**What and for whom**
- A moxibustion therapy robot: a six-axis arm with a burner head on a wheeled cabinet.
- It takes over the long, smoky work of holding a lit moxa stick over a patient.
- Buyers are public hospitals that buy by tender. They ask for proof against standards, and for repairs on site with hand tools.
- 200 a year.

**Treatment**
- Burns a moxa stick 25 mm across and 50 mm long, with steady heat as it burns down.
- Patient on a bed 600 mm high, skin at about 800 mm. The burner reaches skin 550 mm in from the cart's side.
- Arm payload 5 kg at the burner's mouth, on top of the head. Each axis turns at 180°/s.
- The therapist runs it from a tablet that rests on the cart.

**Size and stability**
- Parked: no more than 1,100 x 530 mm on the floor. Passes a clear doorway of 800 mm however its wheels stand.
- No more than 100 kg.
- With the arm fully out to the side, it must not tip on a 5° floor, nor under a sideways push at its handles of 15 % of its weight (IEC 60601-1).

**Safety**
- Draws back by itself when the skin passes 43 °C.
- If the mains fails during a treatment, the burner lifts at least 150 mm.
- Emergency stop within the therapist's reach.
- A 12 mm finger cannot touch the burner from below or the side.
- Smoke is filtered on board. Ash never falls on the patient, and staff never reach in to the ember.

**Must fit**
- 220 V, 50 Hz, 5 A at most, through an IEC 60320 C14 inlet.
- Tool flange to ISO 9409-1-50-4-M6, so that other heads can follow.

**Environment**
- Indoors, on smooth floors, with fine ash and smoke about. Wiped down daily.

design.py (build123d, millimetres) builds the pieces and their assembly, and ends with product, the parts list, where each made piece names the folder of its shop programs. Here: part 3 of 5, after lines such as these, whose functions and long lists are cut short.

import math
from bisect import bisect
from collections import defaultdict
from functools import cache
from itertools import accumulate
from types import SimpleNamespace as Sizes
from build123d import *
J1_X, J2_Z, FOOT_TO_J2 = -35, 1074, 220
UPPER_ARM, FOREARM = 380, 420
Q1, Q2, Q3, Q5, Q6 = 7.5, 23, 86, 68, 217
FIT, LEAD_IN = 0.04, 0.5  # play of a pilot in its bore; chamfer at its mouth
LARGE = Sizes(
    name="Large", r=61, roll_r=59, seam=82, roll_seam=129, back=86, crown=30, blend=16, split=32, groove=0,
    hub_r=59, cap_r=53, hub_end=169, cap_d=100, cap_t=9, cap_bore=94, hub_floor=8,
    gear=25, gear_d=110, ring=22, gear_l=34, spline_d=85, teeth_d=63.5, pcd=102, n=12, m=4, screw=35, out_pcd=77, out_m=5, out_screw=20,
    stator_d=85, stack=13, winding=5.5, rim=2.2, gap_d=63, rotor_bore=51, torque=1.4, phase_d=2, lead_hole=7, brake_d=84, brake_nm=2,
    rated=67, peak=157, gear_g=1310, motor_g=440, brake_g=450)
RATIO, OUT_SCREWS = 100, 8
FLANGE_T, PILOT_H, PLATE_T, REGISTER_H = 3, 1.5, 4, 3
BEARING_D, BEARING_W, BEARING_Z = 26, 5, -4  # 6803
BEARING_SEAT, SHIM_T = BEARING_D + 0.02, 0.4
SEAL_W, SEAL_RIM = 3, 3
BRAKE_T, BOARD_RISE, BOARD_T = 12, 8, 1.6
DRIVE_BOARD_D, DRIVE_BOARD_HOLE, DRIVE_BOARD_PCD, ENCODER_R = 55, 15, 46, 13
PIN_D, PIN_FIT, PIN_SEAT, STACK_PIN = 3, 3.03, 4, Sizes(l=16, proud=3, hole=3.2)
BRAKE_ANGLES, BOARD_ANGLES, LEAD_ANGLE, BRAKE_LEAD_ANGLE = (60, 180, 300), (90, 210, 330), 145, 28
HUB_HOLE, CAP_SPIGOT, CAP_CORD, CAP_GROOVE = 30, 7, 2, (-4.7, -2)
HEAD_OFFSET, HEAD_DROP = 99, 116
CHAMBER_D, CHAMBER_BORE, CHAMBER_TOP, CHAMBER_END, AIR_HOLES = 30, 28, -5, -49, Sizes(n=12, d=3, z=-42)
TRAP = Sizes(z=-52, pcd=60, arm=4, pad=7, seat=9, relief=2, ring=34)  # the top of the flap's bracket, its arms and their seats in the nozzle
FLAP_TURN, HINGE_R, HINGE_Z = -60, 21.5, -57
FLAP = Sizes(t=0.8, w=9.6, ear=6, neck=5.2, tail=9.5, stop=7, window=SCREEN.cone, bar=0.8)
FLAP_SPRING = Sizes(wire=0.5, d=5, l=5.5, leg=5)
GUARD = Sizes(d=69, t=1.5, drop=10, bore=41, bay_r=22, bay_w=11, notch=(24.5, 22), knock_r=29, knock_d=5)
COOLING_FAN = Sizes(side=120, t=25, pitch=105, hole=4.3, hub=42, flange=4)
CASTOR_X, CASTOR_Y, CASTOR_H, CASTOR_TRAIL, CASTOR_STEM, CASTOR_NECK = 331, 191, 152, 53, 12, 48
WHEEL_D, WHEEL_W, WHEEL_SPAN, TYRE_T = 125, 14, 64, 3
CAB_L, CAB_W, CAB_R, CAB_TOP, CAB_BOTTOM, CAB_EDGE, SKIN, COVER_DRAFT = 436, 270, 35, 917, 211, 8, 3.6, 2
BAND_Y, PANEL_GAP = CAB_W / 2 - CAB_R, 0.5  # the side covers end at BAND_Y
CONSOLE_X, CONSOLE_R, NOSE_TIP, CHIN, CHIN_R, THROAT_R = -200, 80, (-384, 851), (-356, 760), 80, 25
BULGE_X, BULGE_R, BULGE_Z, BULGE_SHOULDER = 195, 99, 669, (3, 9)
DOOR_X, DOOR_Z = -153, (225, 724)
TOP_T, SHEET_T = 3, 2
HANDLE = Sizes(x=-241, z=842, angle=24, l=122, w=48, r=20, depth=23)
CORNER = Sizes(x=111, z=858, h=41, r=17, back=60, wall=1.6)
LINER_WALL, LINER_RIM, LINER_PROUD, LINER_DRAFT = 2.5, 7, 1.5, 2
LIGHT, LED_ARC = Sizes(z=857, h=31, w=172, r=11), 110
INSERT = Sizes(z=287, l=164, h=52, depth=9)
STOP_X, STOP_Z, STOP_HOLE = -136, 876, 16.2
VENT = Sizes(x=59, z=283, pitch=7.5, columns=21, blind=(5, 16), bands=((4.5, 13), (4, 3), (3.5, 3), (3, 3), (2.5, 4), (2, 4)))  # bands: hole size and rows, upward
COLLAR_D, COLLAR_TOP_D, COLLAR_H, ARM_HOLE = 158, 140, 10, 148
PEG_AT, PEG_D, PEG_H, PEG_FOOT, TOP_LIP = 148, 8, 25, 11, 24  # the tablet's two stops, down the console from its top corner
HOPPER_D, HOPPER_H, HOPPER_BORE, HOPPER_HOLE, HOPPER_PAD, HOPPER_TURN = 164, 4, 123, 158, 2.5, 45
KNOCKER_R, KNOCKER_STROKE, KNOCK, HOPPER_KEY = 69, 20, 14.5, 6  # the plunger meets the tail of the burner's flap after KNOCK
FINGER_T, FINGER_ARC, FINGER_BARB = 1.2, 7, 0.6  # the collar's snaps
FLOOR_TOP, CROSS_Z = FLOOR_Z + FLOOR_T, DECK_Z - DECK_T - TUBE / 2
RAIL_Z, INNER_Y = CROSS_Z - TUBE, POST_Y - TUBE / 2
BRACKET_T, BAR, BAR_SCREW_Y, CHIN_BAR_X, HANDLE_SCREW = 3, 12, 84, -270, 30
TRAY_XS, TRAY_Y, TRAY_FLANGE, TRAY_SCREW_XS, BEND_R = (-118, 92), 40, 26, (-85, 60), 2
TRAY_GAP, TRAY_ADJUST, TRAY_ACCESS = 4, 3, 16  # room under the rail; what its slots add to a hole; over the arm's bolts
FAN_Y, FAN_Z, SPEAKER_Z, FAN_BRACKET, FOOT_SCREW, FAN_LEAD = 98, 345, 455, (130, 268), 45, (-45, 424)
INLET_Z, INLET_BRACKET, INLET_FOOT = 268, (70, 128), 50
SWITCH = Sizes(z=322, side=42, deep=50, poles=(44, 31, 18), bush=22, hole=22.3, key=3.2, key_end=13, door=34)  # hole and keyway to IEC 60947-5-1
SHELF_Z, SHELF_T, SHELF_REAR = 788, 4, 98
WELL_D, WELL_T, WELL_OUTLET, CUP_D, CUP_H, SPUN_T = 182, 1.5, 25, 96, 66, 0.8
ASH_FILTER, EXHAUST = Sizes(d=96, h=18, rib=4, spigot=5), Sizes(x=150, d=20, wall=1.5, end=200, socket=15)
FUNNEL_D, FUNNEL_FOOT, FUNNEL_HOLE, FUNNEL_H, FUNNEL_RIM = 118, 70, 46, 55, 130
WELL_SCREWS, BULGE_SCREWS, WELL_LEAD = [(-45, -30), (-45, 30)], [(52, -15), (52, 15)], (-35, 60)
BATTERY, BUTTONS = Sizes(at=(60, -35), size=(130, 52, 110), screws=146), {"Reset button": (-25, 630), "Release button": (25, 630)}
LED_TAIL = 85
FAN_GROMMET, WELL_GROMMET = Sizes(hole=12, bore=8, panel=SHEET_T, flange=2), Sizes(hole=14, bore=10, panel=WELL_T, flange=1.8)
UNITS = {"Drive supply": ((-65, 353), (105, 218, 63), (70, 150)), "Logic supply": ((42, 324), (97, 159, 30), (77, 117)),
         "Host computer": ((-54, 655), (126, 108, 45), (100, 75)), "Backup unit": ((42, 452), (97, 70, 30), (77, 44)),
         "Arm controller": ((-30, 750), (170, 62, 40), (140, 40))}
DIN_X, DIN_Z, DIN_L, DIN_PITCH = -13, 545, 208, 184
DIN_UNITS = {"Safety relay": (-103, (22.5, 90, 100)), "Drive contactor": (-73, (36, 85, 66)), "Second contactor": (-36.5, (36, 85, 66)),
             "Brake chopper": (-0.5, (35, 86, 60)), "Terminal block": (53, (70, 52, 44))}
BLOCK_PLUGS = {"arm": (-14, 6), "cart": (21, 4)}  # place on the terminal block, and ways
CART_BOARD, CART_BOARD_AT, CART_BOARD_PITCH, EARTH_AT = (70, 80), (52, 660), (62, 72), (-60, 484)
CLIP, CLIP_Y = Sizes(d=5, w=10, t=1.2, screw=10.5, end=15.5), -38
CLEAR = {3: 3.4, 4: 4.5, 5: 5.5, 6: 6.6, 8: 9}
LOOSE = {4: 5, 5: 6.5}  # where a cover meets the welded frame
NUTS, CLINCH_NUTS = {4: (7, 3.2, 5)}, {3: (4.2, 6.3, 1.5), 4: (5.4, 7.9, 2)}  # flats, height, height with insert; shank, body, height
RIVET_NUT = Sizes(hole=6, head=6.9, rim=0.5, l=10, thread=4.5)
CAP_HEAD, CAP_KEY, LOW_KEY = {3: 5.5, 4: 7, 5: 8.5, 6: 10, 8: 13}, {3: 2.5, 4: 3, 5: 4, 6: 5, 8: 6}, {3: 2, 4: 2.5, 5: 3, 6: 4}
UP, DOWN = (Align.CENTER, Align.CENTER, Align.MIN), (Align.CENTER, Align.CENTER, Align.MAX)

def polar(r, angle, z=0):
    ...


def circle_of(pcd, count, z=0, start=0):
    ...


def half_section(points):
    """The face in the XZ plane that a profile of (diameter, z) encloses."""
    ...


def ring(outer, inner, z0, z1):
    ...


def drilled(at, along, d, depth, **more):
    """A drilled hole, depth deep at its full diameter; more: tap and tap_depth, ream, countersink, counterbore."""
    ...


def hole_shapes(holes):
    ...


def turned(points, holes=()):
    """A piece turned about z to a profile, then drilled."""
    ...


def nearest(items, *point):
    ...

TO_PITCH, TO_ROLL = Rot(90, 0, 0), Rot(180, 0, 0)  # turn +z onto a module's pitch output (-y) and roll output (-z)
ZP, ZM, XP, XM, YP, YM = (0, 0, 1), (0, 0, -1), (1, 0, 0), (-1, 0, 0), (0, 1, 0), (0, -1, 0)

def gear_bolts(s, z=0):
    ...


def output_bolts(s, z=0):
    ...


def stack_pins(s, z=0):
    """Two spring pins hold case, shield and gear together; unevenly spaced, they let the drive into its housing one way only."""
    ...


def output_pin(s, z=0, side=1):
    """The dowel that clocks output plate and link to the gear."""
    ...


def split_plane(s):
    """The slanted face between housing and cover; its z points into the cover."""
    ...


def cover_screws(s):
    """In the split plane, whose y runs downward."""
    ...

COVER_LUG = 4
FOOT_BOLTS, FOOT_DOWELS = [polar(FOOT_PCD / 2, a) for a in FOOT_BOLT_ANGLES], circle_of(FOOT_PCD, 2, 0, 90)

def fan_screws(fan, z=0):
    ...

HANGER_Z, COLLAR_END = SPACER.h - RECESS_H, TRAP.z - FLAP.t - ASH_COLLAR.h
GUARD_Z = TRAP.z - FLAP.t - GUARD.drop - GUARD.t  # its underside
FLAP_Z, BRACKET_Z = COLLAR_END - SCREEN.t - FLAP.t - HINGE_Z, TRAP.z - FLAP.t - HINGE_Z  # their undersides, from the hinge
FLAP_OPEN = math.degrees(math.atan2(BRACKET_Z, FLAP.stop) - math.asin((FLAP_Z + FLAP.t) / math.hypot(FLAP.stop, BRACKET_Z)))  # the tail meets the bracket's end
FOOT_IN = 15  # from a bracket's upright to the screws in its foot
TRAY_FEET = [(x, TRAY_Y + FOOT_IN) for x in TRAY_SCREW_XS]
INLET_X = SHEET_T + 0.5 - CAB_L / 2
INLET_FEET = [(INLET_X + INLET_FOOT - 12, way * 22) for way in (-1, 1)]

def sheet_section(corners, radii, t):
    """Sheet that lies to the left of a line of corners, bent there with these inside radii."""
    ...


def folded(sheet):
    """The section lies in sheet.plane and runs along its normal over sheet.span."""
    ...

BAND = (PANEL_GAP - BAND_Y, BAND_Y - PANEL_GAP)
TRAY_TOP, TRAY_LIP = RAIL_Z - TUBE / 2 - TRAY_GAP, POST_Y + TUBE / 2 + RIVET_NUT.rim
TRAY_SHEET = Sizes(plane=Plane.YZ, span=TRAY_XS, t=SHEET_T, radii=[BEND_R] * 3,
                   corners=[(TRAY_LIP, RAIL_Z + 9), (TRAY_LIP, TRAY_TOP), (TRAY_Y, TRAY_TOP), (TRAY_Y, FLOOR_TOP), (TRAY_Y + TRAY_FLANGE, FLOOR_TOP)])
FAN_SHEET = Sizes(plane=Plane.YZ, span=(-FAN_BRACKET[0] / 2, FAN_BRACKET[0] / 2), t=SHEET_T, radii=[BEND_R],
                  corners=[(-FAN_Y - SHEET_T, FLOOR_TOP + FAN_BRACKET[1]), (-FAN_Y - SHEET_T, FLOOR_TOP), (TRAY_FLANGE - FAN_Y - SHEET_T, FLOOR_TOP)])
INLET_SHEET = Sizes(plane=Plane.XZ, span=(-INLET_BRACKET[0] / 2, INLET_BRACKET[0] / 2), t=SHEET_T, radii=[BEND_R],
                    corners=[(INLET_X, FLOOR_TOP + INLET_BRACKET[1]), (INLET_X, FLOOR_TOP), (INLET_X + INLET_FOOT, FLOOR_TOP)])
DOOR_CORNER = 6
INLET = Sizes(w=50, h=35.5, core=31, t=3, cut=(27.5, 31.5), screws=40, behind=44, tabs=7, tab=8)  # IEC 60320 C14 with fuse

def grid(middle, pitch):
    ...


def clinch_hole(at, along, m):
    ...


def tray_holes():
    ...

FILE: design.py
def make_tray():
    """Stands on the floor plate and lies against the rail's side; its slots take up the welded frame's scatter."""
    sheet, holes = folded(TRAY_SHEET), hole_shapes(tray_holes())
    with BuildPart() as tray:
        add(sheet)
        with Locations(*[Pos(x, TRAY_Y, z) * Rot(90, 0, 0) for middle, _, pitch in UNITS.values() for x, z in grid(middle, pitch)]):
            Cylinder(CLEAR[4] / 2, 3 * SHEET_T, mode=Mode.SUBTRACT)
        with BuildSketch(Plane.XZ.offset(-TRAY_LIP)):
            with Locations(*[(x, RAIL_Z) for x in TRAY_SCREW_XS]):
                SlotCenterToCenter(TRAY_ADJUST, LOOSE[4], rotation=90)
        extrude(amount=-SHEET_T, mode=Mode.SUBTRACT)
        with BuildSketch(Plane.XY.offset(FLOOR_TOP)):
            with Locations(*TRAY_FEET):
                SlotCenterToCenter(TRAY_ADJUST, LOOSE[5], rotation=90)
        extrude(amount=SHEET_T, mode=Mode.SUBTRACT)
        with Locations(*[(J1_X + x, y, TRAY_TOP) for x, y, _ in FOOT_BOLTS if y > 0]):
            Cylinder(TRAY_ACCESS / 2, 3 * SHEET_T, mode=Mode.SUBTRACT)
        add(holes, mode=Mode.SUBTRACT)
    return tray.part


SPEAKER = Sizes(side=52, pitch=42, cut=47, deep=28)


def fan_bracket_holes():
    return [*[drilled((x, -FAN_Y - SHEET_T, z), YP, CLEAR[4], SHEET_T + 0.5) for x, z in grid((0, FAN_Z), [COOLING_FAN.pitch] * 2)],
            *[clinch_hole((x, -FAN_Y - SHEET_T, z), YP, 3) for x, z in grid((0, SPEAKER_Z), [SPEAKER.pitch] * 2)]]


def make_fan_bracket():
    """Carries a fan and a speaker behind each vent."""
    sheet, holes = folded(FAN_SHEET), hole_shapes(fan_bracket_holes())
    with BuildPart() as bracket:
        add(sheet)
        with BuildSketch(Plane.XZ.offset(FAN_Y)):
            with Locations((0, FAN_Z)):
                Circle(COOLING_FAN.side / 2 - 2)
            with Locations((0, SPEAKER_Z)):
                Circle(SPEAKER.cut / 2)
            with Locations(FAN_LEAD):
                Circle(FAN_GROMMET.hole / 2)
        extrude(amount=SHEET_T, mode=Mode.SUBTRACT)
        with Locations(*[(way * FOOT_SCREW, FOOT_IN - FAN_Y, FLOOR_TOP) for way in (-1, 1)]):
            Cylinder(CLEAR[5] / 2, 3 * SHEET_T, mode=Mode.SUBTRACT)
        add(holes, mode=Mode.SUBTRACT)
    return bracket.part


def inlet_bracket_holes():
    return [clinch_hole((INLET_X, way * INLET.screws / 2, INLET_Z), XP, 3) for way in (-1, 1)]


def make_inlet_bracket():
    """Carries the inlet and the main switch."""
    sheet, holes = folded(INLET_SHEET), hole_shapes(inlet_bracket_holes())
    with BuildPart() as bracket:
        add(sheet)
        with BuildSketch(Plane.YZ.offset(INLET_X)):
            with Locations((0, INLET_Z)):
                RectangleRounded(*INLET.cut, 1.5)
            with Locations((0, SWITCH.z)):
                Circle(SWITCH.hole / 2)
                Rectangle(SWITCH.key, SWITCH.key_end, align=(Align.CENTER, Align.MIN))
        extrude(amount=SHEET_T, mode=Mode.SUBTRACT)
        with Locations(*[(x, y, FLOOR_TOP) for x, y in INLET_FEET]):
            Cylinder(CLEAR[5] / 2, 3 * SHEET_T, mode=Mode.SUBTRACT)
        add(holes, mode=Mode.SUBTRACT)
    return bracket.part


# Spun pieces, by their outside as (radius, z)
WELL_Z = SHELF_Z + SHELF_T
WELL = Sizes(t=WELL_T, corners=[(0, 0), (WELL_D / 2, 0), (WELL_D / 2, CAB_TOP - TOP_T - PANEL_GAP - WELL_Z)], radii=[5])
CUP = Sizes(t=SPUN_T, corners=[(0, 0), (CUP_D / 2, 0), (CUP_D / 2, CUP_H)], radii=[6])
FUNNEL = Sizes(t=SPUN_T, corners=[(FUNNEL_HOLE / 2, -FUNNEL_H), (FUNNEL_FOOT / 2, -FUNNEL_H), (FUNNEL_D / 2, 0), (FUNNEL_RIM / 2, 0)], radii=[3, 3])


def spun(shape, holes=()):
    face, drills = Plane.XZ * sheet_section(shape.corners, shape.radii, shape.t), hole_shapes(holes)
    with BuildPart() as piece:
        revolve(face, Axis.Z)
        if drills:
            add(drills, mode=Mode.SUBTRACT)
    return piece.part


def well_holes():
    return [*[drilled((x, y, 0), ZP, CLEAR[4], WELL_T + 0.3) for x, y in WELL_SCREWS + BULGE_SCREWS], drilled((0, 0, 0), ZP, WELL_OUTLET, WELL_T + 0.3),
            drilled((*WELL_LEAD, 0), ZP, WELL_GROMMET.hole, WELL_T + 0.3)]


def make_ash_well():
    return spun(WELL, well_holes())


def make_ash_cup():
    return spun(CUP)


def make_ash_funnel():
    return spun(FUNNEL)

# ---------------------------------------------------------------- Formed covers

def side_skin(inset=0, bottom=CAB_BOTTOM - 20, past=10):
    """The right cover's outside (or, with inset, its inside), running on past its rim and below its foot."""
    lean = math.tan(math.radians(COVER_DRAFT))
    with BuildSketch(Plane.XZ.offset(BAND_Y - past)) as outline:
        Polygon((CAB_L / 2, bottom), (CAB_L / 2, CAB_TOP), (CONSOLE_X, CAB_TOP), NOSE_TIP, CHIN, (-CAB_L / 2, CHIN[1]), (-CAB_L / 2, bottom), align=None)
        for corner, r in (((CONSOLE_X, CAB_TOP), CONSOLE_R), (CHIN, CHIN_R), ((-CAB_L / 2, CHIN[1]), THROAT_R)):
            fillet(nearest(outline.vertices(), *corner), r)
        offset(amount=past * lean - inset, kind=Kind.INTERSECTION)
    with BuildPart() as skin:
        extrude(outline.sketch, CAB_R + past - inset, dir=YM, taper=COVER_DRAFT)
        rim = skin.faces().sort_by(Axis.Y)[0].edges()
        fillet([e for e in rim if bottom + 10 < e.center().Z < NOSE_TIP[1]], CAB_R - inset)
        upper = [f for f in skin.faces() if f.normal_at().Z > 0.9]
        fillet([e for f in upper for e in f.edges() if e.center().Y < past - BAND_Y - 0.1 and sum(e.is_same(o) for g in upper for o in g.edges()) == 1], CAB_EDGE - inset)
    return skin.part


def vent_holes():
    """(x, z, diameter): the holes shrink upward; the corners and one pair half way up are left out."""
    sizes = [d for d, rows in VENT.bands for _ in range(rows)]
    edge = (VENT.columns - 1) // 2
    blind = [(edge, 0), VENT.blind, (edge, len(sizes) - 1)]
    return [(VENT.x + i * VENT.pitch, VENT.z + j * VENT.pitch, d) for j, d in enumerate(sizes) for i in range(-edge, edge + 1) if (abs(i), j) not in blind]


def side_windows():
    """The handle's window, the corner's slot and the door's notch, in (x, z)."""
    grow, corner = LINER_WALL + 0.2, CORNER.wall + 0.2
    with BuildSketch() as windows:
        with Locations(Location((HANDLE.x, HANDLE.z), HANDLE.angle)):
            RectangleRounded(HANDLE.l + 2 * grow, HANDLE.w + 2 * grow, HANDLE.r + grow)
        with Locations((CORNER.x - corner, CORNER.z)):
            RectangleRounded(140, CORNER.h + 2 * corner, CORNER.r + corner, align=(Align.MIN, Align.CENTER))
        with Locations((DOOR_X, DOOR_Z[0])):
            RectangleRounded(85, DOOR_Z[1] - DOOR_Z[0], DOOR_CORNER, align=(Align.MAX, Align.MIN))
    return windows.faces()


@cache
def side_cover():
    outside, inside, windows = side_skin(), side_skin(SKIN, CAB_BOTTOM - 30, 12), [Plane.XZ * w for w in side_windows()]
    with BuildPart() as cover:
        add(outside)
        add(inside, mode=Mode.SUBTRACT)
        split(bisect_by=Plane.XZ.offset(BAND_Y))
        split(bisect_by=Plane.XY.offset(CAB_BOTTOM))
        extrude(windows, CAB_W, dir=YM, mode=Mode.SUBTRACT)
        add([Solid.make_cylinder(d / 2, 3 * SKIN, Plane((x, -CAB_W / 2 - SKIN, z), z_dir=YP)) for x, z, d in vent_holes()], mode=Mode.SUBTRACT, clean=False)
    return cover.part


def make_right_cover():
    with BuildPart() as cover:
        add(side_cover(), clean=False)
        with Locations(Pos(STOP_X, -CAB_W / 2, STOP_Z) * Rot(90, 0, 0)):
            Cylinder(STOP_HOLE / 2, 3 * SKIN, mode=Mode.SUBTRACT)
    return cover.part


def make_left_cover():
    return mirror(side_cover(), Plane.XZ)


def bulge(inset=0, above=0):
    """The round-bottomed bulge, whose shoulder curls in under the top."""
    r, (curl, high) = BULGE_R - inset, BULGE_SHOULDER
    shoulder = (curl ** 2 + high ** 2) / (2 * curl) - inset
    with BuildPart() as solid:
        with BuildSketch(Plane.XZ):
            with BuildLine():
                foot = CenterArc((0, BULGE_Z), r, -90, 90)
                wall = Line(foot @ 1, (r, CAB_TOP - high))
                neck = JernArc(wall @ 1, (0, 1), shoulder, 60)
                Polyline(neck @ 1, (0, (neck @ 1).Y + above), foot @ 0)
            make_face()
        revolve(axis=Axis.Z)
    return Pos(BULGE_X, 0, 0) * solid.part.rotate(Axis.Z, 180)


def front_windows():
    """The light's slot and the insert's window, in (y, z)."""
    with BuildSketch() as windows:
        with Locations((0, LIGHT.z)):
            RectangleRounded(LIGHT.w, LIGHT.h, LIGHT.r)
        with Locations((0, INSERT.z)):
            SlotOverall(INSERT.l, INSERT.h)
    return windows.faces()


def make_front_cover():
    outside, inside, windows = bulge(), bulge(SKIN), [Plane.YZ.offset(BULGE_X) * w for w in front_windows()]
    with BuildPart() as cover:
        with Locations((CAB_L / 2, 0, CAB_BOTTOM)):
            Box(SKIN, 2 * BAND[1], CAB_TOP - CAB_BOTTOM, align=(Align.MAX, Align.CENTER, Align.MIN))
        add(outside)
        add(inside, mode=Mode.SUBTRACT)
        split(bisect_by=Plane.YZ.offset(CAB_L / 2 - SKIN))
        split(bisect_by=Plane.XY.offset(CAB_TOP), keep=Keep.BOTTOM)
        extrude(windows, 2 * BULGE_R, dir=XP, mode=Mode.SUBTRACT)
    return cover.part


# ---------------------------------------------------------------- Liners and fittings

HANDLE_BOSS = CAB_W / 2 - INNER_Y


def make_handle_pocket():
    """z = 0 on the cover's outside."""
    with BuildPart() as pocket:
        with BuildSketch():
            RectangleRounded(HANDLE.l + 2 * LINER_RIM, HANDLE.w + 2 * LINER_RIM, HANDLE.r + LINER_RIM)
        extrude(amount=LINER_PROUD)
        chamfer(pocket.edges().group_by(Axis.Z)[-1], 0.7)
        with BuildSketch():
            RectangleRounded(HANDLE.l + 2 * LINER_WALL, HANDLE.w + 2 * LINER_WALL, HANDLE.r + LINER_WALL)
        extrude(amount=-HANDLE.depth - LINER_WALL, taper=LINER_DRAFT)
        fillet(pocket.edges().group_by(Axis.Z)[0], 6 + LINER_WALL)
        with BuildSketch(Plane.XY.offset(LINER_PROUD)):
            RectangleRounded(HANDLE.l, HANDLE.w, HANDLE.r)
        extrude(amount=-HANDLE.depth - LINER_PROUD, taper=LINER_DRAFT, mode=Mode.SUBTRACT)
        floor = nearest(pocket.faces().filter_by(Plane.XY), 0, 0, -HANDLE.depth)
        fillet(floor.edges(), 6)
        fillet(pocket.faces().sort_by(Axis.Z)[-1].inner_wires()[0].edges(), 2)
        with Locations((0, 0, -HANDLE_BOSS)), GridLocations(2 * HANDLE_SCREW, 0, 2, 1):  # screwed to the frame
            Cone(3.6, 3.8, HANDLE_BOSS - HANDLE.depth - 1, align=UP)
            Cylinder(1.4, 10.6, align=UP, mode=Mode.SUBTRACT)
    return pocket.part


def corner_slot(grow, back, draft=LINER_DRAFT):
    """The slot through the corner, from outside the cover in to y = -back; z = 0 at its middle."""
    with BuildPart() as slot:
        with BuildSketch(Plane.XZ.offset(CAB_W / 2 + 2)):
            with Locations((CORNER.x - grow, 0)):
                RectangleRounded(160, CORNER.h + 2 * grow, CORNER.r + grow, align=(Align.MIN, Align.CENTER))
        extrude(amount=back - CAB_W / 2 - 2, taper=draft)
    return slot.part


def cabinet_slice(grow):
    with BuildPart() as cabinet:
        with BuildSketch():
            RectangleRounded(CAB_L + 2 * grow, CAB_W + 2 * grow, CAB_R + grow)
        extrude(amount=2 * CORNER.h, both=True)
    return cabinet.part


def make_corner_pocket():
    """Lines the slot through the right front corner, as far in as the ash well."""
    rim, walls, hollow = corner_slot(LINER_RIM, BAND_Y + PANEL_GAP, -1), corner_slot(CORNER.wall, CORNER.back - CORNER.wall), corner_slot(0, CORNER.back)
    skin, proud, edge = cabinet_slice(0), cabinet_slice(LINER_PROUD), -BAND_Y - PANEL_GAP
    with BuildPart() as flange:
        add(rim)
        add(skin, mode=Mode.SUBTRACT)
    with BuildPart() as pocket:
        add([flange.part, walls])
        add(proud, mode=Mode.INTERSECT)
        add(hollow, mode=Mode.SUBTRACT)
        with BuildSketch():
            with Locations((BULGE_X, 0)):
                Circle(WELL_D / 2 + 0.5)
            Polygon((BULGE_X, edge), (CAB_L, edge), (CAB_L, 0), (BULGE_X - 15, 0), align=None)
        extrude(amount=CORNER.h, both=True, mode=Mode.SUBTRACT)
    return pocket.part


LENS_DRAFT = 0.7


def make_light_band():
    """About the bulge's axis; it fills the slot from behind."""
    inside = BULGE_R - SKIN

    def strip(r0, r1, grow, start, draft):
        with BuildPart() as curved:
            with BuildSketch(Plane.YZ.offset(start)):
                RectangleRounded(LIGHT.w + 2 * grow, LIGHT.h + 2 * grow, LIGHT.r + grow)
            extrude(amount=BULGE_R, taper=draft)
            Cylinder(r1, 2 * LIGHT.h, rotation=(0, 0, 180), mode=Mode.INTERSECT)
            Cylinder(r0, 2 * LIGHT.h, rotation=(0, 0, 180), mode=Mode.SUBTRACT)
        return curved.part

    lens, flange, hollow = strip(inside - 1, BULGE_R + 1, -0.1, 35, LENS_DRAFT), strip(inside - 1.5, inside, 3, 25, -1), strip(inside - 3, BULGE_R - 1.5, -2.5, 35, LENS_DRAFT)
    with BuildPart() as band:
        add(lens)
        add(flange)
        add(hollow, mode=Mode.SUBTRACT)
    return band.part


def make_front_insert():
    """z = 0 on the cover's inside."""
    with BuildPart() as insert:
        with BuildSketch():
            SlotOverall(INSERT.l + 12, INSERT.h + 12)
        extrude(amount=-2)
        with BuildSketch():
            SlotOverall(INSERT.l + 4, INSERT.h + 4)
        extrude(amount=SKIN - INSERT.depth - 2)
        with BuildSketch():
            SlotOverall(INSERT.l - 0.5, INSERT.h - 0.5)
        extrude(amount=SKIN - 1)
        with BuildSketch(Plane.XY.offset(SKIN)):
            SlotOverall(INSERT.l - 4, INSERT.h - 4)
        extrude(amount=-INSERT.depth, mode=Mode.SUBTRACT)
        fillet(nearest(insert.faces().filter_by(Plane.XY), 0, 0, SKIN - INSERT.depth).edges(), 3)
    return insert.part


def snap_fingers(hole, root, angles):
    """Reliefs and the fingers in them, which hang through a hole in the top cover and catch under it on ramps of 45 degrees."""
    outer, inner, catch = hole - 0.2, hole - 0.2 - 2 * FINGER_T, -TOP_T - FINGER_BARB
    finger = [(inner, root), (outer, root), (outer, 0.1 - TOP_T), (hole + 2 * FINGER_BARB, catch), (hole + 2 * FINGER_BARB, catch - 0.5), (outer - 0.4, catch - 3), (inner, catch - 3)]
    sectors = lambda profile, arc: [Solid.revolve(half_section(profile), arc, Axis.Z).rotate(Axis.Z, a - arc / 2) for a in angles]
    return sectors(ring(outer + 1.6, inner - 2.4, -TOP_T - 1, root), FINGER_ARC + 1.5), sectors(finger, FINGER_ARC)


def make_collar_half():
    """In two halves that snap in round the pedestal, and can be prised out."""
    bore, (reliefs, fingers) = 2 * LARGE.roll_r + 1, snap_fingers(ARM_HOLE, 3.3, (30, 90, 150))
    with BuildPart() as half:
        with BuildSketch(Plane.XZ) as cut:
            Polygon((bore / 2, 0), (COLLAR_D / 2, 0), (COLLAR_D / 2, 1), (COLLAR_TOP_D / 2, COLLAR_H), (bore / 2, COLLAR_H), align=None)
            fillet(nearest(cut.vertices(), COLLAR_TOP_D / 2, COLLAR_H), 6)
        revolve(axis=Axis.Z, revolution_arc=180)
        add(reliefs, mode=Mode.SUBTRACT)
        add(fingers)
    return half.part


KNOCKER = Sizes(top=-8, w=26, d=30, l=50, screws=24, core=10, tab=14)  # an open-frame solenoid under the hopper ring


def make_hopper_ring():
    """Keyed into the top cover; it carries the knocker."""
    with BuildPart() as hopper:
        revolve(half_section([(HOPPER_BORE, 0), (HOPPER_HOLE - 3.6, 0), (HOPPER_HOLE - 3.6, -TOP_T), (HOPPER_HOLE - 0.6, -TOP_T, 0.5), (HOPPER_HOLE - 0.6, 0), (HOPPER_D, 0), (HOPPER_D, HOPPER_H, 2), (HOPPER_BORE, HOPPER_H, 0.5)]), Axis.Z)
        with Locations((-HOPPER_HOLE / 2, 0, 0)):
            Box(3.2, HOPPER_KEY, TOP_T, align=DOWN)
        with BuildSketch(Plane.XY.offset(HOPPER_H)):
            with PolarLocations(KNOCKER_R + 3.5, 2):
                RectangleRounded(13, 34, 5)
        extrude(amount=HOPPER_PAD)
        with Locations((KNOCKER_R, KNOCKER.d / 2, 0)):
            Box(KNOCKER.tab, 3, KNOCKER.l, align=(Align.CENTER, Align.MIN, Align.MAX))
        with Locations(*[Pos(KNOCKER_R, KNOCKER.d / 2, KNOCKER.top - KNOCKER.l / 2 + way * KNOCKER.screws / 2) * Rot(90, 0, 0) for way in (-1, 1)]):
            Cylinder(CLEAR[3] / 2, 8, mode=Mode.SUBTRACT)
        with Locations((KNOCKER_R, 0, 0)):
            Cylinder(2, 2 * HOPPER_H, align=UP, mode=Mode.SUBTRACT)
    return hopper.part


PEG_THREAD = (-1.5, -TOP_T - 9)


def peg_profile():
    return [(0, PEG_H), (PEG_D, PEG_H, 1), (PEG_D, 1.5), (PEG_FOOT, 1.5, 0.4), (PEG_FOOT, 0), (3.9, 0), (3.9, PEG_THREAD[0]), (5, PEG_THREAD[0]), (5, PEG_THREAD[1], 0.5), (0, PEG_THREAD[1])]


def peg_holes():
    """For the pin that tightens it."""
    return [drilled((PEG_D / 2, 0, PEG_H - 6), XM, 2.5, PEG_D + 0.5)]


def make_tablet_stop():
    return turned(peg_profile(), peg_holes())


def make_cart_board():
    with BuildPart() as board:
        with BuildSketch():
            RectangleRounded(*CART_BOARD, 3)
            with GridLocations(*CART_BOARD_PITCH, 2, 2):
                Circle(1.6, mode=Mode.SUBTRACT)
        extrude(amount=BOARD_T)
    return board.part


# ---------------------------------------------------------------- Bought units

AXLE = (CASTOR_TRAIL, 0, WHEEL_D / 2 - CASTOR_H)
CASTOR_COLLAR, CASTOR_AXLE = 12, 12


def make_castor_stem():
    return turned([(0, 18), (CASTOR_STEM, 18, 1), (CASTOR_STEM, 0), (CASTOR_NECK - 3, 0), (CASTOR_NECK - 3, -CASTOR_COLLAR, 1), (14, -CASTOR_COLLAR), (14, -50), (18, -50), (18, -54), (0, -54)])


def make_castor_fork():
    gap, top = WHEEL_SPAN / 2 - WHEEL_W - 0.5, -CASTOR_COLLAR - 0.1
    with BuildPart() as fork:
        revolve(half_section([(14.1, top), (CASTOR_NECK, top, 1), (CASTOR_NECK, AXLE[2] - 2, 3), (0, AXLE[2] - 2), (0, -54.1), (18.1, -54.1), (18.1, -49.9), (14.1, -49.9)]), Axis.Z)
        with Locations(*[Pos(AXLE) * Pos(0, way * (gap + WHEEL_W), 0) * Rot(90, 0, 0) for way in (-1, 1)]):
            Cylinder(WHEEL_D / 2 + 1.5, 2 * WHEEL_W, mode=Mode.SUBTRACT)
        with BuildSketch(Plane.XZ):
            with Locations((AXLE[0], AXLE[2])):
                Circle(WHEEL_D / 2 - 4)
            with Locations((0, top)):
                Rectangle(22, 90, mode=Mode.SUBTRACT)
        extrude(amount=gap, both=True)
        with Locations(Pos(AXLE) * Rot(90, 0, 0)):
            Cylinder(CASTOR_AXLE / 2, WHEEL_SPAN - 8)
        with BuildSketch(Plane.XY.offset(AXLE[2] - 19)) as pedal:  # the brake's pedal, one piece with the fork
            x = AXLE[0] + WHEEL_D / 2
            Polygon((x - 12, -gap + 1), (x + 3, -gap + 1), (x + 8, -24), (x + 38, -22), (x + 38, 22), (x + 8, 24), (x + 3, gap - 1), (x - 12, gap - 1), align=None)
            fillet(pedal.vertices().group_by(Axis.X)[-1], 9)
        extrude(amount=5)
    return fork.part


def make_castor_wheel():
    """z = 0 on its inner face."""
    d = WHEEL_D - 2 * TYRE_T
    return turned([(CASTOR_AXLE + 0.1, 0), (d, 0), (d, WHEEL_W - 1), (d - 8, WHEEL_W), (0, WHEEL_W + 0.5), (0, WHEEL_W - 3.9), (CASTOR_AXLE + 0.1, WHEEL_W - 3.9)])


def make_castor_tyre():
    return turned([(WHEEL_D - 2 * TYRE_T, 0), (WHEEL_D, 0, 1.5), (WHEEL_D, WHEEL_W - 1, 1.5), (WHEEL_D - 2 * TYRE_T, WHEEL_W - 1)])


def make_fan(fan):
    """Frame and impeller of an axial fan; it blows out through its struts, at z = 0."""
    bore, flange = fan.side - 4, fan.flange
    with BuildPart() as unit:
        with BuildSketch(Plane.XY, Plane.XY.offset(fan.t - flange)):
            RectangleRounded(fan.side, fan.side, (fan.side - fan.pitch) * 0.42)
        extrude(amount=flange)
        Cylinder(fan.side / 2 - 0.2, fan.t, align=UP)
        Cylinder(bore / 2, fan.t, align=UP, mode=Mode.SUBTRACT)
        Cylinder(fan.hub / 2, fan.t - 1, align=UP)
        with PolarLocations(0, 2, angular_range=180):
            Box(bore + 1, 3, 2, align=UP)
        with Locations((0, 0, fan.t / 2 + 0.8)), PolarLocations((fan.hub + bore) / 4 - 2.5, 7):
            Box((bore - fan.hub) / 2 + 1, 0.9 * fan.t, 1.2, rotation=(40, 0, 0))
        with Locations(*fan_screws(fan)):
            Cylinder(fan.hole / 2, fan.t, align=UP, mode=Mode.SUBTRACT)
    return unit.part


def make_speaker():
    cut = SPEAKER.cut - 1
    with BuildPart() as speaker:
        with BuildSketch():
            RectangleRounded(SPEAKER.side, SPEAKER.side, 4)
            with GridLocations(SPEAKER.pitch, SPEAKER.pitch, 2, 2):
                Circle(1.7, mode=Mode.SUBTRACT)
        extrude(amount=2)
        revolve(half_section([(0, 0), (cut, 0), (28, -14), (36, -14), (36, -SPEAKER.deep, 1), (0, -SPEAKER.deep)]), Axis.Z)
        revolve(half_section([(0, 2), (cut - 2, 2), (14, -8), (0, -5)]), Axis.Z, mode=Mode.SUBTRACT)
    return speaker.part


def make_unit(name):
    """A cased unit with four M4 threads in its back (z = 0), cooling slots and a row of terminals."""
    _, (w, h, deep), pitch = UNITS[name]
    with BuildPart() as unit:
        Box(w, h, deep, align=UP)
        chamfer(unit.edges().filter_by(Axis.Z), 2)
        with Locations((0, -8, deep)), GridLocations(8, 0, int(w / 8) - 2, 1):
            Box(3, h - 34, 3, mode=Mode.SUBTRACT)
        with Locations(*[(10 * k - 25, h / 2 - 9, deep) for k in range(7 if name == "Backup unit" else 6)]):
            Box(7, 8, 4, mode=Mode.SUBTRACT)
        with GridLocations(*pitch, 2, 2):
            Cylinder(2, 6, align=UP, mode=Mode.SUBTRACT)
    return unit.part


DIN_W, DIN_H = 35, 7.5  # top-hat rail, EN 60715
PLUG_H, TIER = 14, 12


def make_din_rail():
    with BuildPart() as rail:
        with BuildSketch(Plane.YZ):
            half = [(13.5, 0), (13.5, DIN_H - 1), (DIN_W / 2, DIN_H - 1), (DIN_W / 2, DIN_H), (12.5, DIN_H), (12.5, 1)]
            Polygon(*half, *[(-y, z) for y, z in half[::-1]], align=None)
        extrude(amount=DIN_L / 2, both=True)
        with GridLocations(DIN_PITCH, 0, 2, 1):
            Hole(CLEAR[4] / 2)
    return rail.part


def make_din_unit(name):
    """Clips on the rail, whose back is z = 0."""
    _, (w, h, deep) = DIN_UNITS[name]
    with BuildPart() as unit:
        with Locations((0, 0, DIN_H - 3)):
            Box(w, h, deep, align=UP)
            Box(w, DIN_W - 1.4, 3, align=UP, mode=Mode.SUBTRACT)
        with Locations((0, 0, DIN_H - 1)):
            Box(w, DIN_W, 1, align=UP, mode=Mode.SUBTRACT)
        for tier in range(2 if name == "Safety relay" else 1):
            with Locations((0, 0, DIN_H - 3 + deep)), GridLocations(7, h - 14 - 2 * tier * TIER, int(w / 7), 2):
                Cylinder(2.2, 6, mode=Mode.SUBTRACT)  # terminals
        for x, ways in BLOCK_PLUGS.values() if name == "Terminal block" else ():
            with Locations((x, h / 2 - 7, DIN_H - 6 + deep)):
                Box(7 * ways - 1, 10, PLUG_H, align=UP)
    return unit.part


def make_mains_inlet():
    with BuildPart() as inlet:
        with BuildSketch():
            RectangleRounded(INLET.core, INLET.h, 2)
            SlotOverall(INLET.w, 12)
            with GridLocations(INLET.screws, 0, 2, 1):
                Circle(1.7, mode=Mode.SUBTRACT)
        extrude(amount=INLET.t)
        with BuildSketch():
            RectangleRounded(INLET.cut[0] - 0.4, INLET.cut[1] - 0.4, 2)
        extrude(amount=-INLET.behind)
        with Locations((0, -5.5, INLET.t)):
            Box(24, 16, 17, align=DOWN, mode=Mode.SUBTRACT)
            with Locations((-7, -2, -17), (7, -2, -17), (0, 2, -17)):
                Box(2, 4, 14, align=UP)
        with Locations((0, 8.5, INLET.t)):
            Box(24, 7, 1)  # fuse drawer
        with Locations((0, 0, -INLET.behind)), GridLocations(INLET.tabs, 0, 3, 1):
            Box(4.8, 0.8, INLET.tab, align=DOWN)
    return inlet.part


def make_main_switch():
    # z = 0 on the bracket's outside; its knob is one piece with the body
    s = SWITCH
    with BuildPart() as switch:
        with BuildSketch(Plane.XY.offset(-SHEET_T)):
            RectangleRounded(s.side, s.side, 4)
        extrude(amount=-s.deep)
        with Locations((0, 0, -SHEET_T)):
            Box(s.key - 0.2, s.key_end - 0.2, SHEET_T - 0.4, align=(Align.CENTER, Align.MIN, Align.MIN))
        revolve(half_section([(0, -SHEET_T), (s.bush, -SHEET_T), (s.bush, 7, LEAD_IN), (s.bush - 2, 7), (s.bush - 2, 10, 1), (0, 10)]), Axis.Z)
        with BuildSketch(Plane.XY.offset(10)):
            SlotOverall(s.bush - 5, 6, rotation=90)
        extrude(amount=11)
    return switch.part


STOP_TRAVEL = 4


def make_stop_body():
    """z = 0 on the cover's outside."""
    return turned([(0, -28), (14, -28), (14, -12), (16, -12), (16, 0), (31, 0), (31, 5, 1.5), (10.1, 5), (10.1, -1), (13, -1), (13, -3 - STOP_TRAVEL), (0, -3 - STOP_TRAVEL)])


def make_stop_head():
    with BuildPart() as head:
        revolve(half_section([(0, -3), (12.8, -3), (12.8, -1), (10, -1), (10, 5 + STOP_TRAVEL + 0.5), (28, 5 + STOP_TRAVEL + 0.5), (28, 18), (0, 18)]), Axis.Z)
        fillet(head.edges().filter_by(GeomType.CIRCLE).sort_by(Axis.Z)[-1], 4)
    return head.part


def make_panel_nut(d):
    with BuildPart() as nut:
        with BuildSketch():
            RegularPolygon(d / 2 + 1.5, 6, major_radius=False)
            Circle(d / 2, mode=Mode.SUBTRACT)
        extrude(amount=-4)
    return nut.part


def make_push_button():
    # z = 0 on the panel's outside; its plunger is one piece with the body
    return turned([(0, -25), (14, -25), (14, -12), (16, -12), (16, 0), (18, 0), (18, 2, 0.8), (12.5, 2), (12.5, 1), (12, 1), (12, 2), (0, 2)])


def make_stop_socket():
    """Takes the plug of the second stop; z = 0 on the panel's outside."""
    return turned([(0, -25), (14, -25), (14, -12), (16, -12), (16, 0), (20, 0), (20, 5, 0.8), (11, 5), (11, -4), (0, -4)])


def make_battery():
    with BuildPart() as battery:
        with BuildSketch():
            RectangleRounded(BATTERY.screws + 14, 20, 3)
            with GridLocations(BATTERY.screws, 0, 2, 1):
                Circle(CLEAR[5] / 2, mode=Mode.SUBTRACT)
        extrude(amount=SHEET_T)
        Box(*BATTERY.size, align=UP)
        chamfer(battery.edges().group_by(Axis.Z)[-1], 2)
    return battery.part


def make_led_strip():
    with BuildPart() as strip:
        revolve(half_section(ring(WELL_D + 3, WELL_D, -5, 5)), Axis.Z, LED_ARC)
        with Locations(Rot(0, 0, LED_ARC - 2) * Pos(WELL_D / 2 + 1.2, 0, 0)):  # its flat lead and plug
            Box(1.2, 4, LED_TAIL, align=DOWN)
            with Locations((0, 0, -LED_TAIL)):
                Box(4, 7, 10, align=UP)
    return strip.part


BLOWER = Sizes(x=-28, d=90, h=60)
EXHAUST_TOP = SHELF_Z - BLOWER.h + EXHAUST.socket


def make_ash_filter():
    """Plugs into the well's outlet and carries the cup on its ribs; like funnel and cup it lifts out through the hopper. z = 0 on the well's floor."""
    f, spigot = ASH_FILTER, WELL_OUTLET - 0.6
    with BuildPart() as cartridge:
        revolve(half_section([(0, f.h), (f.d, f.h, 1), (f.d, 0), (spigot, 0), (spigot, -f.spigot, 1), (spigot - 4, -f.spigot), (spigot - 4, 3), (0, 3)]), Axis.Z)
        with Locations((0, 0, f.h)), PolarLocations(0, 2, angular_range=180):
            Box(f.d - 6, 3, f.rib, align=UP)
    return cartridge.part


def make_ash_blower():
    """Hangs under the well's outlet; z = 0 on its top."""
    with BuildPart() as can:
        revolve(half_section([(0, 0), (BLOWER.d, 0, 1), (BLOWER.d, -BLOWER.h, 4), (0, -BLOWER.h)]), Axis.Z)
        with Locations((-BLOWER.x, 0)):
            Hole(WELL_OUTLET / 2 + 1.5, 15)
        with Locations(*[(x - BLOWER.x, y) for x, y in WELL_SCREWS]):
            Hole(2, 8)
        with Locations((EXHAUST.x - BULGE_X - BLOWER.x, 0, -BLOWER.h)):
            Cylinder(EXHAUST.d / 2 + 0.05, EXHAUST.socket, align=UP, mode=Mode.SUBTRACT)
    return can.part


def make_exhaust_pipe():
    """Leads the blower's air past the electrics, and out under the base."""
    return turned(ring(EXHAUST.d, EXHAUST.d - 2 * EXHAUST.wall, EXHAUST.end, EXHAUST_TOP))


def make_knocker():
    """z = 0 on its top."""
    with BuildPart() as frame:
        Box(KNOCKER.w, KNOCKER.d, KNOCKER.l, align=DOWN)
        revolve(half_section([(0, 0), (3.1, 0), (3.1, -3), (KNOCKER.core + 0.1, -3), (KNOCKER.core + 0.1, 3 - KNOCKER.l), (0, 3 - KNOCKER.l)]), Axis.Z, mode=Mode.SUBTRACT)
        with Locations(*[Pos(0, KNOCKER.d / 2, -KNOCKER.l / 2 + way * KNOCKER.screws / 2) * Rot(-90, 0, 0) for way in (-1, 1)]):
            Hole(1.5, 4)
    return frame.part


def make_knocker_plunger():
    top = HOPPER_H + HOPPER_PAD - KNOCKER.top - 0.3
    return turned([(0, top), (3, top, 0.5), (3, -3 - KNOCKER_STROKE), (KNOCKER.core, -3 - KNOCKER_STROKE), (KNOCKER.core, 3 - KNOCKER.l), (0, 3 - KNOCKER.l)])


def make_grommet(g):
    """z = 0 on the panel's outer face."""
    rim, back = g.hole + 4, -g.panel
    return turned([(g.bore, g.flange), (rim, g.flange, 0.8), (rim, 0), (g.hole, 0), (g.hole, back), (rim, back), (rim, back - g.flange, 0.8), (g.bore, back - g.flange)])


def make_lock_washer():
    return turned(ring(7.6, 4.1, 0, 0.9))


def make_cable_clip():
    """A P-clip as screwed shut: it lies on z = 0, its cable runs along y, its screw stands at +x."""
    r = CLIP.d / 2 + CLIP.t
    with BuildPart() as clip:
        with BuildSketch(Plane.XZ):
            Rectangle(CLIP.end, 2 * CLIP.t, align=(Align.MIN, Align.MIN))
            with Locations((0, r)):
                Circle(r)
                Circle(CLIP.d / 2, mode=Mode.SUBTRACT)
        extrude(amount=CLIP.w / 2, both=True)
        fillet(clip.edges().filter_by(Axis.Z).group_by(Axis.X)[-1], 0.4 * CLIP.w)
        with Locations((CLIP.screw, 0)):
            Hole(2.2)
    return clip.part


def make_ring_terminal():
    with BuildPart() as terminal:
        with BuildSketch():
            Circle(4.2)
            Rectangle(16, 4.5, align=(Align.MIN, Align.CENTER))
            Circle(2.15, mode=Mode.SUBTRACT)
        extrude(amount=0.8)
    return terminal.part


# ---------------------------------------------------------------- Standard fasteners: z = 0 under the head, or on top of a sunk one, the shank towards -z

def socket_screw(head, m, length, key, top, deep):
    with BuildPart() as screw:
        revolve(half_section([(0, top), *head, (m, -length, 0.12 * m), (0, -length)]), Axis.Z)
        with BuildSketch(Plane.XY.offset(top)):
            RegularPolygon(key / 2, 6, major_radius=False)
        extrude(amount=-deep, mode=Mode.SUBTRACT)
    return screw.part


def make_cap_screw(m, length):
    return socket_screw([(CAP_HEAD[m], m, 0.1 * m), (CAP_HEAD[m], 0), (m, 0)], m, length, CAP_KEY[m], m, 0.55 * m)


def make_button_screw(m, length):
    return socket_screw([(0.9 * m, 0.55 * m), (1.55 * m, 0.34 * m), (1.9 * m, 0.08 * m), (1.9 * m, 0), (m, 0)], m, length, LOW_KEY[m], 0.55 * m, 0.35 * m)


def make_sunk_screw(m, length):
    return socket_screw([(2.24 * m, 0), (m, -0.62 * m)], m, length, LOW_KEY[m], 0, 0.4 * m)


def make_tapping_screw(d, length):
    head, high = 1.92 * d, 0.78 * d
    with BuildPart() as screw:
        revolve(half_section([(0, high), (head, high, 0.3 * d), (head, 0), (d, 0), (d, 0.8 * d - length), (0.6, -length), (0, -length)]), Axis.Z)
        with Locations((0, 0, high)), PolarLocations(0, 2, angular_range=180):
            Box(d, 0.2 * d, high, mode=Mode.SUBTRACT)
    return screw.part


def make_standoff(m, length, stud, flats):
    """Male and female; it stands on z = 0, its stud points down."""
    with BuildPart() as standoff:
        with BuildSketch():
            RegularPolygon(flats / 2, 6, major_radius=False)
        extrude(amount=length)
        Cylinder(m / 2, stud, align=DOWN)
        with Locations((0, 0, length)):
            Hole(m / 2, min(length - 2, 2.5 * m))
    return standoff.part


def make_dowel(d, length):
    return turned([(0, 0), (d, 0, 0.1 * d), (d, length, 0.1 * d), (0, length)])


def make_spring_pin():
    with BuildPart() as pin:
        revolve(half_section([(0.6 * PIN_D, 0), (PIN_D, 0, 0.3), (PIN_D, STACK_PIN.l, 0.3), (0.6 * PIN_D, STACK_PIN.l)]), Axis.Z)
        Box(PIN_D, 0.2, STACK_PIN.l, align=(Align.MIN, Align.CENTER, Align.MIN), mode=Mode.SUBTRACT)
    return pin.part


def make_insert(m):
    return turned(ring(m + 1, m, -6, 0))


def make_nut(m, locking=False):
    flats, high, with_insert = NUTS[m]
    with BuildPart() as nut:
        with BuildSketch():
            RegularPolygon(flats / 2, 6, major_radius=False)
        extrude(amount=high)
        if locking:
            revolve(half_section([(0, high), (flats - 0.4, high), (flats - 0.4, with_insert, 0.5), (0, with_insert)]), Axis.Z)
        Hole(m / 2)
    return nut.part


def make_clinch_nut(m):
    """Its body stands on z = 0, its shank is pressed down into the sheet."""
    shank, body, high = CLINCH_NUTS[m]
    return turned([(m, -0.9), (shank, -0.9), (shank, 0), (body, 0), (body, high), (m, high)])


def make_rivet_nut():
    n = RIVET_NUT
    return turned([(4.7, n.rim), (n.head, n.rim), (n.head, 0), (n.hole, 0), (n.hole, -n.l, 0.4), (4, -n.l), (4, n.thread - n.l), (4.7, n.thread - n.l)])


# ---------------------------------------------------------------- Where each copy stands, what holds it, and the order of assembly

PLACES, BODIES, JOINS, ORDER = defaultdict(list), defaultdict(list), [], []
JOINTS, COUPLES, DRIVES, STOPS, SPRINGS, CABLES, STANDARD, EARTHS = [], [], [], [], [], [], {}, {}
WORLD, FLIP, SIDES = Location(), Rot(180, 0, 0), (-1, 1)
FACING_X, FACING_BACK = Plane.YZ.location, Plane((0, 0, 0), x_dir=YM, z_dir=XM).location
FACING_SIDE = {-1: Rot(90, 0, 0), 1: Rot(0, 0, 180) * Rot(90, 0, 0)}  # z points out through the right or the left side

SHOULDER = Pos(J1_X, 0, J2_Z) * Rot(0, 0, Q1)
UPPER = SHOULDER * Rot(0, Q2, 0)
FORE = UPPER * Pos(0, 0, UPPER_ARM) * Rot(0, Q3, 0)
ELBOW = FORE * Rot(0, 180, 0)
WRIST = FORE * Pos(0, 0, FOREARM) * Rot(0, Q5 + 180, 0)
FLANGE = WRIST * Rot(0, 0, Q6)
HEAD = FLANGE * Pos(HEAD_OFFSET, 0, -HEAD_DROP)


def point(frame, at=(0, 0, 0)):
    return [round(v, 4) for v in (frame * Pos(*at)).position]


def heading(frame, along=ZP):
    return [round(v, 6) for v in (frame * Pos(*along)).position - frame.position]


def put(name, body, *places):
    """Stands copies of a piece on a body, and gives their names."""
    copies = [f"{name}-{len(PLACES[name]) + k + 1}" for k in range(len(places))]
    PLACES[name] += places
    BODIES[body] += copies
    return copies


def join(kind, copies, others):
    """Each copy to the one other, or to the other of its own rank."""
    JOINS.extend([copy, others[k % len(others)], kind] for k, copy in enumerate(copies))


def first(copies):
    return {"put": copies}


def step(copies, frame=WORLD, along=ZP, travel=40):
    return {"put": copies, "from": heading(frame, along), "travel": travel}


def group(name, *steps):
    """Built aside, to go in as one."""
    ORDER.append({"group": name, "steps": list(steps)})
    return ["@" + name]


SCREW_KINDS = {"Cap": "ISO4762 M", "Button": "ISO7380 M", "Sunk": "ISO10642 M", "Tapping": "TAPPING "}


def screws(kind, d, length, body, frame, spots, back=0, aside=None):
    """Screws at spots of a frame, whose z points out of the work; gives the step that drives them. Inside the open frame they come in from aside, on a driver that has 500 of room in line."""
    name = f"{kind} screw {d}x{length}"
    STANDARD[name] = {"bought": f"{SCREW_KINDS[kind]}{d}x{length}"}
    copies, travel = put(name, body, *[frame * Pos(*at) for at in spots]), length + 1 + back
    return {"put": copies, "path": [heading(frame, (0, 0, travel)), aside]} if aside else step(copies, frame, ZP, travel)


def hinge(name, on, moves, frame, along=ZP, **more):
    JOINTS.append({"name": name, "type": "hinge", "on": on, "moves": moves, "at": point(frame), "axis": heading(frame, along), **more})

# ---- Arm. All its screws go in with thread locker, and the gears' flanges with liquid sealant

def drive_unit(joint, s, housing, link, seat, out, tool=False):
    """Motor, gear, brake, encoders and board of one joint. seat is clocked to the housing, out to the link."""
    n, rotor, back = s.name, f"{joint} rotor", seat * Pos(0, 0, s.brake_end)
    board_frame, bearing_seats = seat * Pos(0, 0, s.board_z) * FLIP, [seat * Pos(0, 0, z - BEARING_W) for z in (BEARING_Z, s.floor_z)]
    case, shield, stator, windings, flexspline, outer_ring, brake = (put(f"{n} {piece}", housing, seat) for piece in (
        "motor case", "end shield", "stator", "windings", "flexspline", "roller outer ring", "brake"))
    shaft, magnets, generator, disc = (put(f"{n} {piece}", rotor, seat) for piece in ("motor shaft", "rotor", "wave generator", "brake disc"))
    inner_ring, spline, tube = (put(f"{n} {piece}", link, out) for piece in ("roller inner ring", "circular spline", "cable tube"))
    plate_copy = put("Tool flange" if tool else f"{n} output plate", link, out)
    inners, outers = put("Bearing inner ring", rotor, *bearing_seats), put("Bearing outer ring", housing, *bearing_seats)
    shim = put("Bearing shim", housing, bearing_seats[1] * Pos(0, 0, -SHIM_T))
    pins = put("Spring pin 3x16", housing, *[seat * Pos(at) for at in stack_pins(s, -2 * FLANGE_T - STACK_PIN.proud)])
    dowel = put("Dowel 3x12", link, out * Pos(output_pin(s, s.gear_l - PIN_SEAT)))
    bush, grip = put("Tube bush", housing, board_frame), put(f"Harness grip {HARNESS_D}", housing, board_frame * Pos(0, 0, BOARD_T))
    motor_seal = put("Lip seal 17", housing, seat * Pos(0, 0, PILOT_H - SEAL_W))
    output_seal = put("Lip seal 16", link, out * Pos(0, 0, s.gear_l) * FLIP)
    motor_ring, output_ring = put("Motor encoder ring", rotor, back), put("Output encoder ring", link, out * Pos(0, 0, s.brake_end))
    reader, board = put("Encoder head", housing, back), put("Drive board", housing, board_frame)
    posts = put("Standoff 3x8", housing, *[back * Pos(polar(DRIVE_BOARD_PCD / 2, a)) * FLIP for a in BOARD_ANGLES])
    for copies, others in ((stator, case), (magnets, shaft), (tube, plate_copy), (motor_ring, shaft), (output_ring, tube), (outers, shield + case)):
        join("glue", copies, others)
    for copies, others in ((inners + generator + disc, shaft), (motor_seal, shield), (output_seal, plate_copy), (dowel, spline), (bush, board), (grip, bush),
                           (pins, case), (pins, shield), (pins, outer_ring)):
        join("press", copies, others)
    join("solder", reader, board)
    in_tube = []
    if tool:
        ring_case, ring_rotor = (put(f"Slip ring {part}", body, out * Pos(0, 0, s.tube_end)) for part, body in (("case", link), ("rotor", housing)))
        join("glue", ring_case, tube)
        join("press", grip, ring_rotor)
        in_tube = [step(ring_case + ring_rotor, seat, ZM, 25)]

    rotor_set = group(f"{joint} rotor set", first(shaft), step(magnets, seat, ZM, 50), step([inners[0], outers[0]], seat, ZP, 50), step([inners[1], outers[1]], seat, ZM, 30))
    shield_set = group(f"{joint} end shield", first(shield), step(motor_seal, seat, ZP, 10))
    # The dowel is pressed in on the bench, before the flexspline covers the inner ring: the anvil bears on that ring's back, and the rollers take no load
    gear_set = group(f"{joint} gear", first(spline + inner_ring + outer_ring), step(dowel, seat, ZP, 10), step(flexspline + generator, seat, ZM, 40))
    output_set = group(f"{joint} output", first(plate_copy), step(output_seal, seat, ZM, 10), step(tube, seat, ZM, 15), *in_tube)
    board_set = group(f"{joint} board", first(board), step(reader, seat, ZP, 10), step(bush, seat, ZP, 10))
    unit = group(f"{joint} drive", first(case), step(stator + windings, seat, ZP, 40), step(shim, seat, ZP, 45), step(rotor_set, seat, ZP, 60), step(shield_set, seat, ZP, 50),
                 step(gear_set, seat, ZP, 40), step(pins, seat, ZM, 55), step(brake + disc, seat, ZM, 20),
                 screws("Cap", 3, 12, housing, back * Pos(0, 0, 3.5) * FLIP, [polar(s.brake_pcd / 2, -a) for a in BRAKE_ANGLES]),
                 step(motor_ring, seat, ZM, 10), step(output_set, seat, ZP, 110), step(output_ring, seat, ZM, 10), step(posts, seat, ZM, 10), step(board_set, seat, ZM, 10),
                 screws("Cap", 3, 6, housing, board_frame, [polar(DRIVE_BOARD_PCD / 2, -a, BOARD_T) for a in BOARD_ANGLES]))

    DRIVES.append({"joint": joint, "by": stator + magnets, "rated": s.rated, "peak": s.peak, "speed": 180, "brake": True})
    return Sizes(joint=joint, s=s, housing=housing, link=link, seat=seat, out=out, rotor=rotor, board=board_frame, generator=generator, splines=(flexspline, spline),
                 grip=grip, steps=[step(unit, seat, ZP, 100), screws("Cap", s.m, s.screw, housing, seat, gear_bolts(s, s.ring))])


def module(s, body, frame, pitch, roll, tool=False):
    """A housing with its two drives and its cover. pitch and roll: (joint, link, the link's frame at the module's centre). It is closed once the harness is in."""
    to_pitch, to_roll = TO_PITCH * Pos(0, 0, s.pitch_z), TO_ROLL * Pos(0, 0, s.roll_z)
    housing, cover, face = put(f"{s.name} housing", body, frame), put(f"{s.name} cover", body, frame), frame * split_plane(s).location
    a = drive_unit(pitch[0], s, body, pitch[1], frame * to_pitch * Rot(0, 0, 180), pitch[2] * to_pitch)
    b = drive_unit(roll[0], s, body, roll[1], frame * to_roll, roll[2] * to_roll, tool)
    closing = [{"put": b.grip, "path": [heading(frame, move) for move in ((0, 0, 7), (0, 24, 12), (0, 0, 25), (0, 70, 0))]}, step(a.grip, frame, YP, 70),
               step(cover, face, ZP, 30), screws("Cap", 3, 12, body, face * Pos(0, 0, COVER_LUG), cover_screws(s))]
    return Sizes(s=s, body=body, frame=frame, pitch=a, roll=b, steps=[first(housing), *b.steps, *a.steps], closing=closing)


def axis(unit, limits, drawn, outward):
    """outward: the link lies beyond the housing in the chain. limits count from the upright arm, drawn is the angle as it stands."""
    on, moves = (unit.housing, unit.link) if outward else (unit.link, unit.housing)
    hinge(unit.joint, on, moves, unit.seat, ZM, range=[-limits - drawn, limits - drawn])
    hinge(unit.rotor, unit.housing, unit.rotor, unit.seat, ZM)
    COUPLES.append({"follows": unit.rotor, "drive": unit.joint, "ratio": (RATIO + 1) * (1 if outward else -1), "between": unit.generator + unit.splines[outward], "unit": True})


def output_screws(unit):
    s = unit.s
    return screws("Cap", s.out_m, s.out_screw, unit.link, unit.out, output_bolts(s, s.out_z + s.hub_floor))


def hub_steps(unit, link):
    """The link is screwed to the output through its hub, and the blue cap closes the hub."""
    s = unit.s
    end = unit.out * Pos(0, 0, s.hub_end - s.pitch_z)
    cap, o_ring = put(f"{s.name} blue cap", unit.link, end), put(f"{s.name} cap ring", unit.link, end * Pos(0, 0, sum(CAP_GROOVE) / 2))
    join("press", o_ring * 2, cap + link)  # the ring grips both by its squeeze, and the cap is prised out by hand
    return [output_screws(unit), step(group(f"{unit.joint} cap", first(cap), step(o_ring, end, ZM, 8)), end, ZP, 15)]


def lay_burner():
    chamber, hanger = put("Burning chamber", "head", HEAD), put("Burner hanger", "head", HEAD * Pos(0, 0, HANGER_Z))
    mesh, cap = (put(name, "head", HEAD * Pos(0, 0, CHAMBER_END)) for name in ("Ash mesh", "Mesh cap"))
    join("weld", hanger + cap, chamber)
    return group("burner", first(chamber), step(hanger, HEAD, ZP, 10), step(mesh, HEAD, ZM, 10), step(cap, HEAD, ZM, 15))


def lay_ash_trap():
    """Gives the steps that close the nozzle's mouth: three pillars clamp the flap's bracket, and carry the guard."""
    pivot, foot, spots = HEAD * Rot(0, 0, FLAP_TURN) * Pos(HINGE_R, 0, HINGE_Z), HEAD * Pos(0, 0, COLLAR_END), circle_of(TRAP.pcd, 3)
    bracket, spring, pin = put("Flap bracket", "head", pivot), put("Flap spring", "head", pivot), put("Flap pin", "head", pivot * Rot(90, 0, 0) * Pos(0, 0, -6))
    collar, flap, screen = put("Ash collar", "head", foot), put("Ash flap", "flap", pivot), put("Ash screen", "flap", foot)
    pillars = put(f"Standoff 3x{GUARD.drop}", "head", *[HEAD * Pos(x, y, TRAP.z - FLAP.t) * FLIP for x, y, _ in spots])
    guard = put("Scald guard", "head", HEAD * Pos(0, 0, GUARD_Z))
    join("weld", collar + pin, bracket)
    join("weld", screen, flap)
    hinge("flap", "head", "flap", pivot, YM, range=[0, round(FLAP_OPEN, 1)])
    STOPS.extend([{"joint": "flap", "at": 0, "between": screen + collar}, {"joint": "flap", "at": round(FLAP_OPEN, 1), "between": flap + bracket}])
    SPRINGS.append({"copy": spring[0], "from": ["head", point(pivot, (FLAP_SPRING.leg, 0, BRACKET_Z))], "to": ["flap", point(pivot, (FLAP_SPRING.leg, 0, FLAP_Z + FLAP.t))]})
    flap_set = group("flap", first(flap), step(screen, HEAD, ZP, 15))
    trap = group("ash trap", first(bracket), step(collar, HEAD, ZM, 10), step(flap_set, HEAD, ZM, 15), step(spring, pivot, XP, 15), step(pin, pivot, YP, 25))
    return [step(trap, HEAD, ZM, 20), step(pillars, HEAD, ZM, 25), step(guard, HEAD, ZM, 10), screws("Button", 3, 6, "head", HEAD * Pos(0, 0, GUARD_Z) * FLIP, spots)]
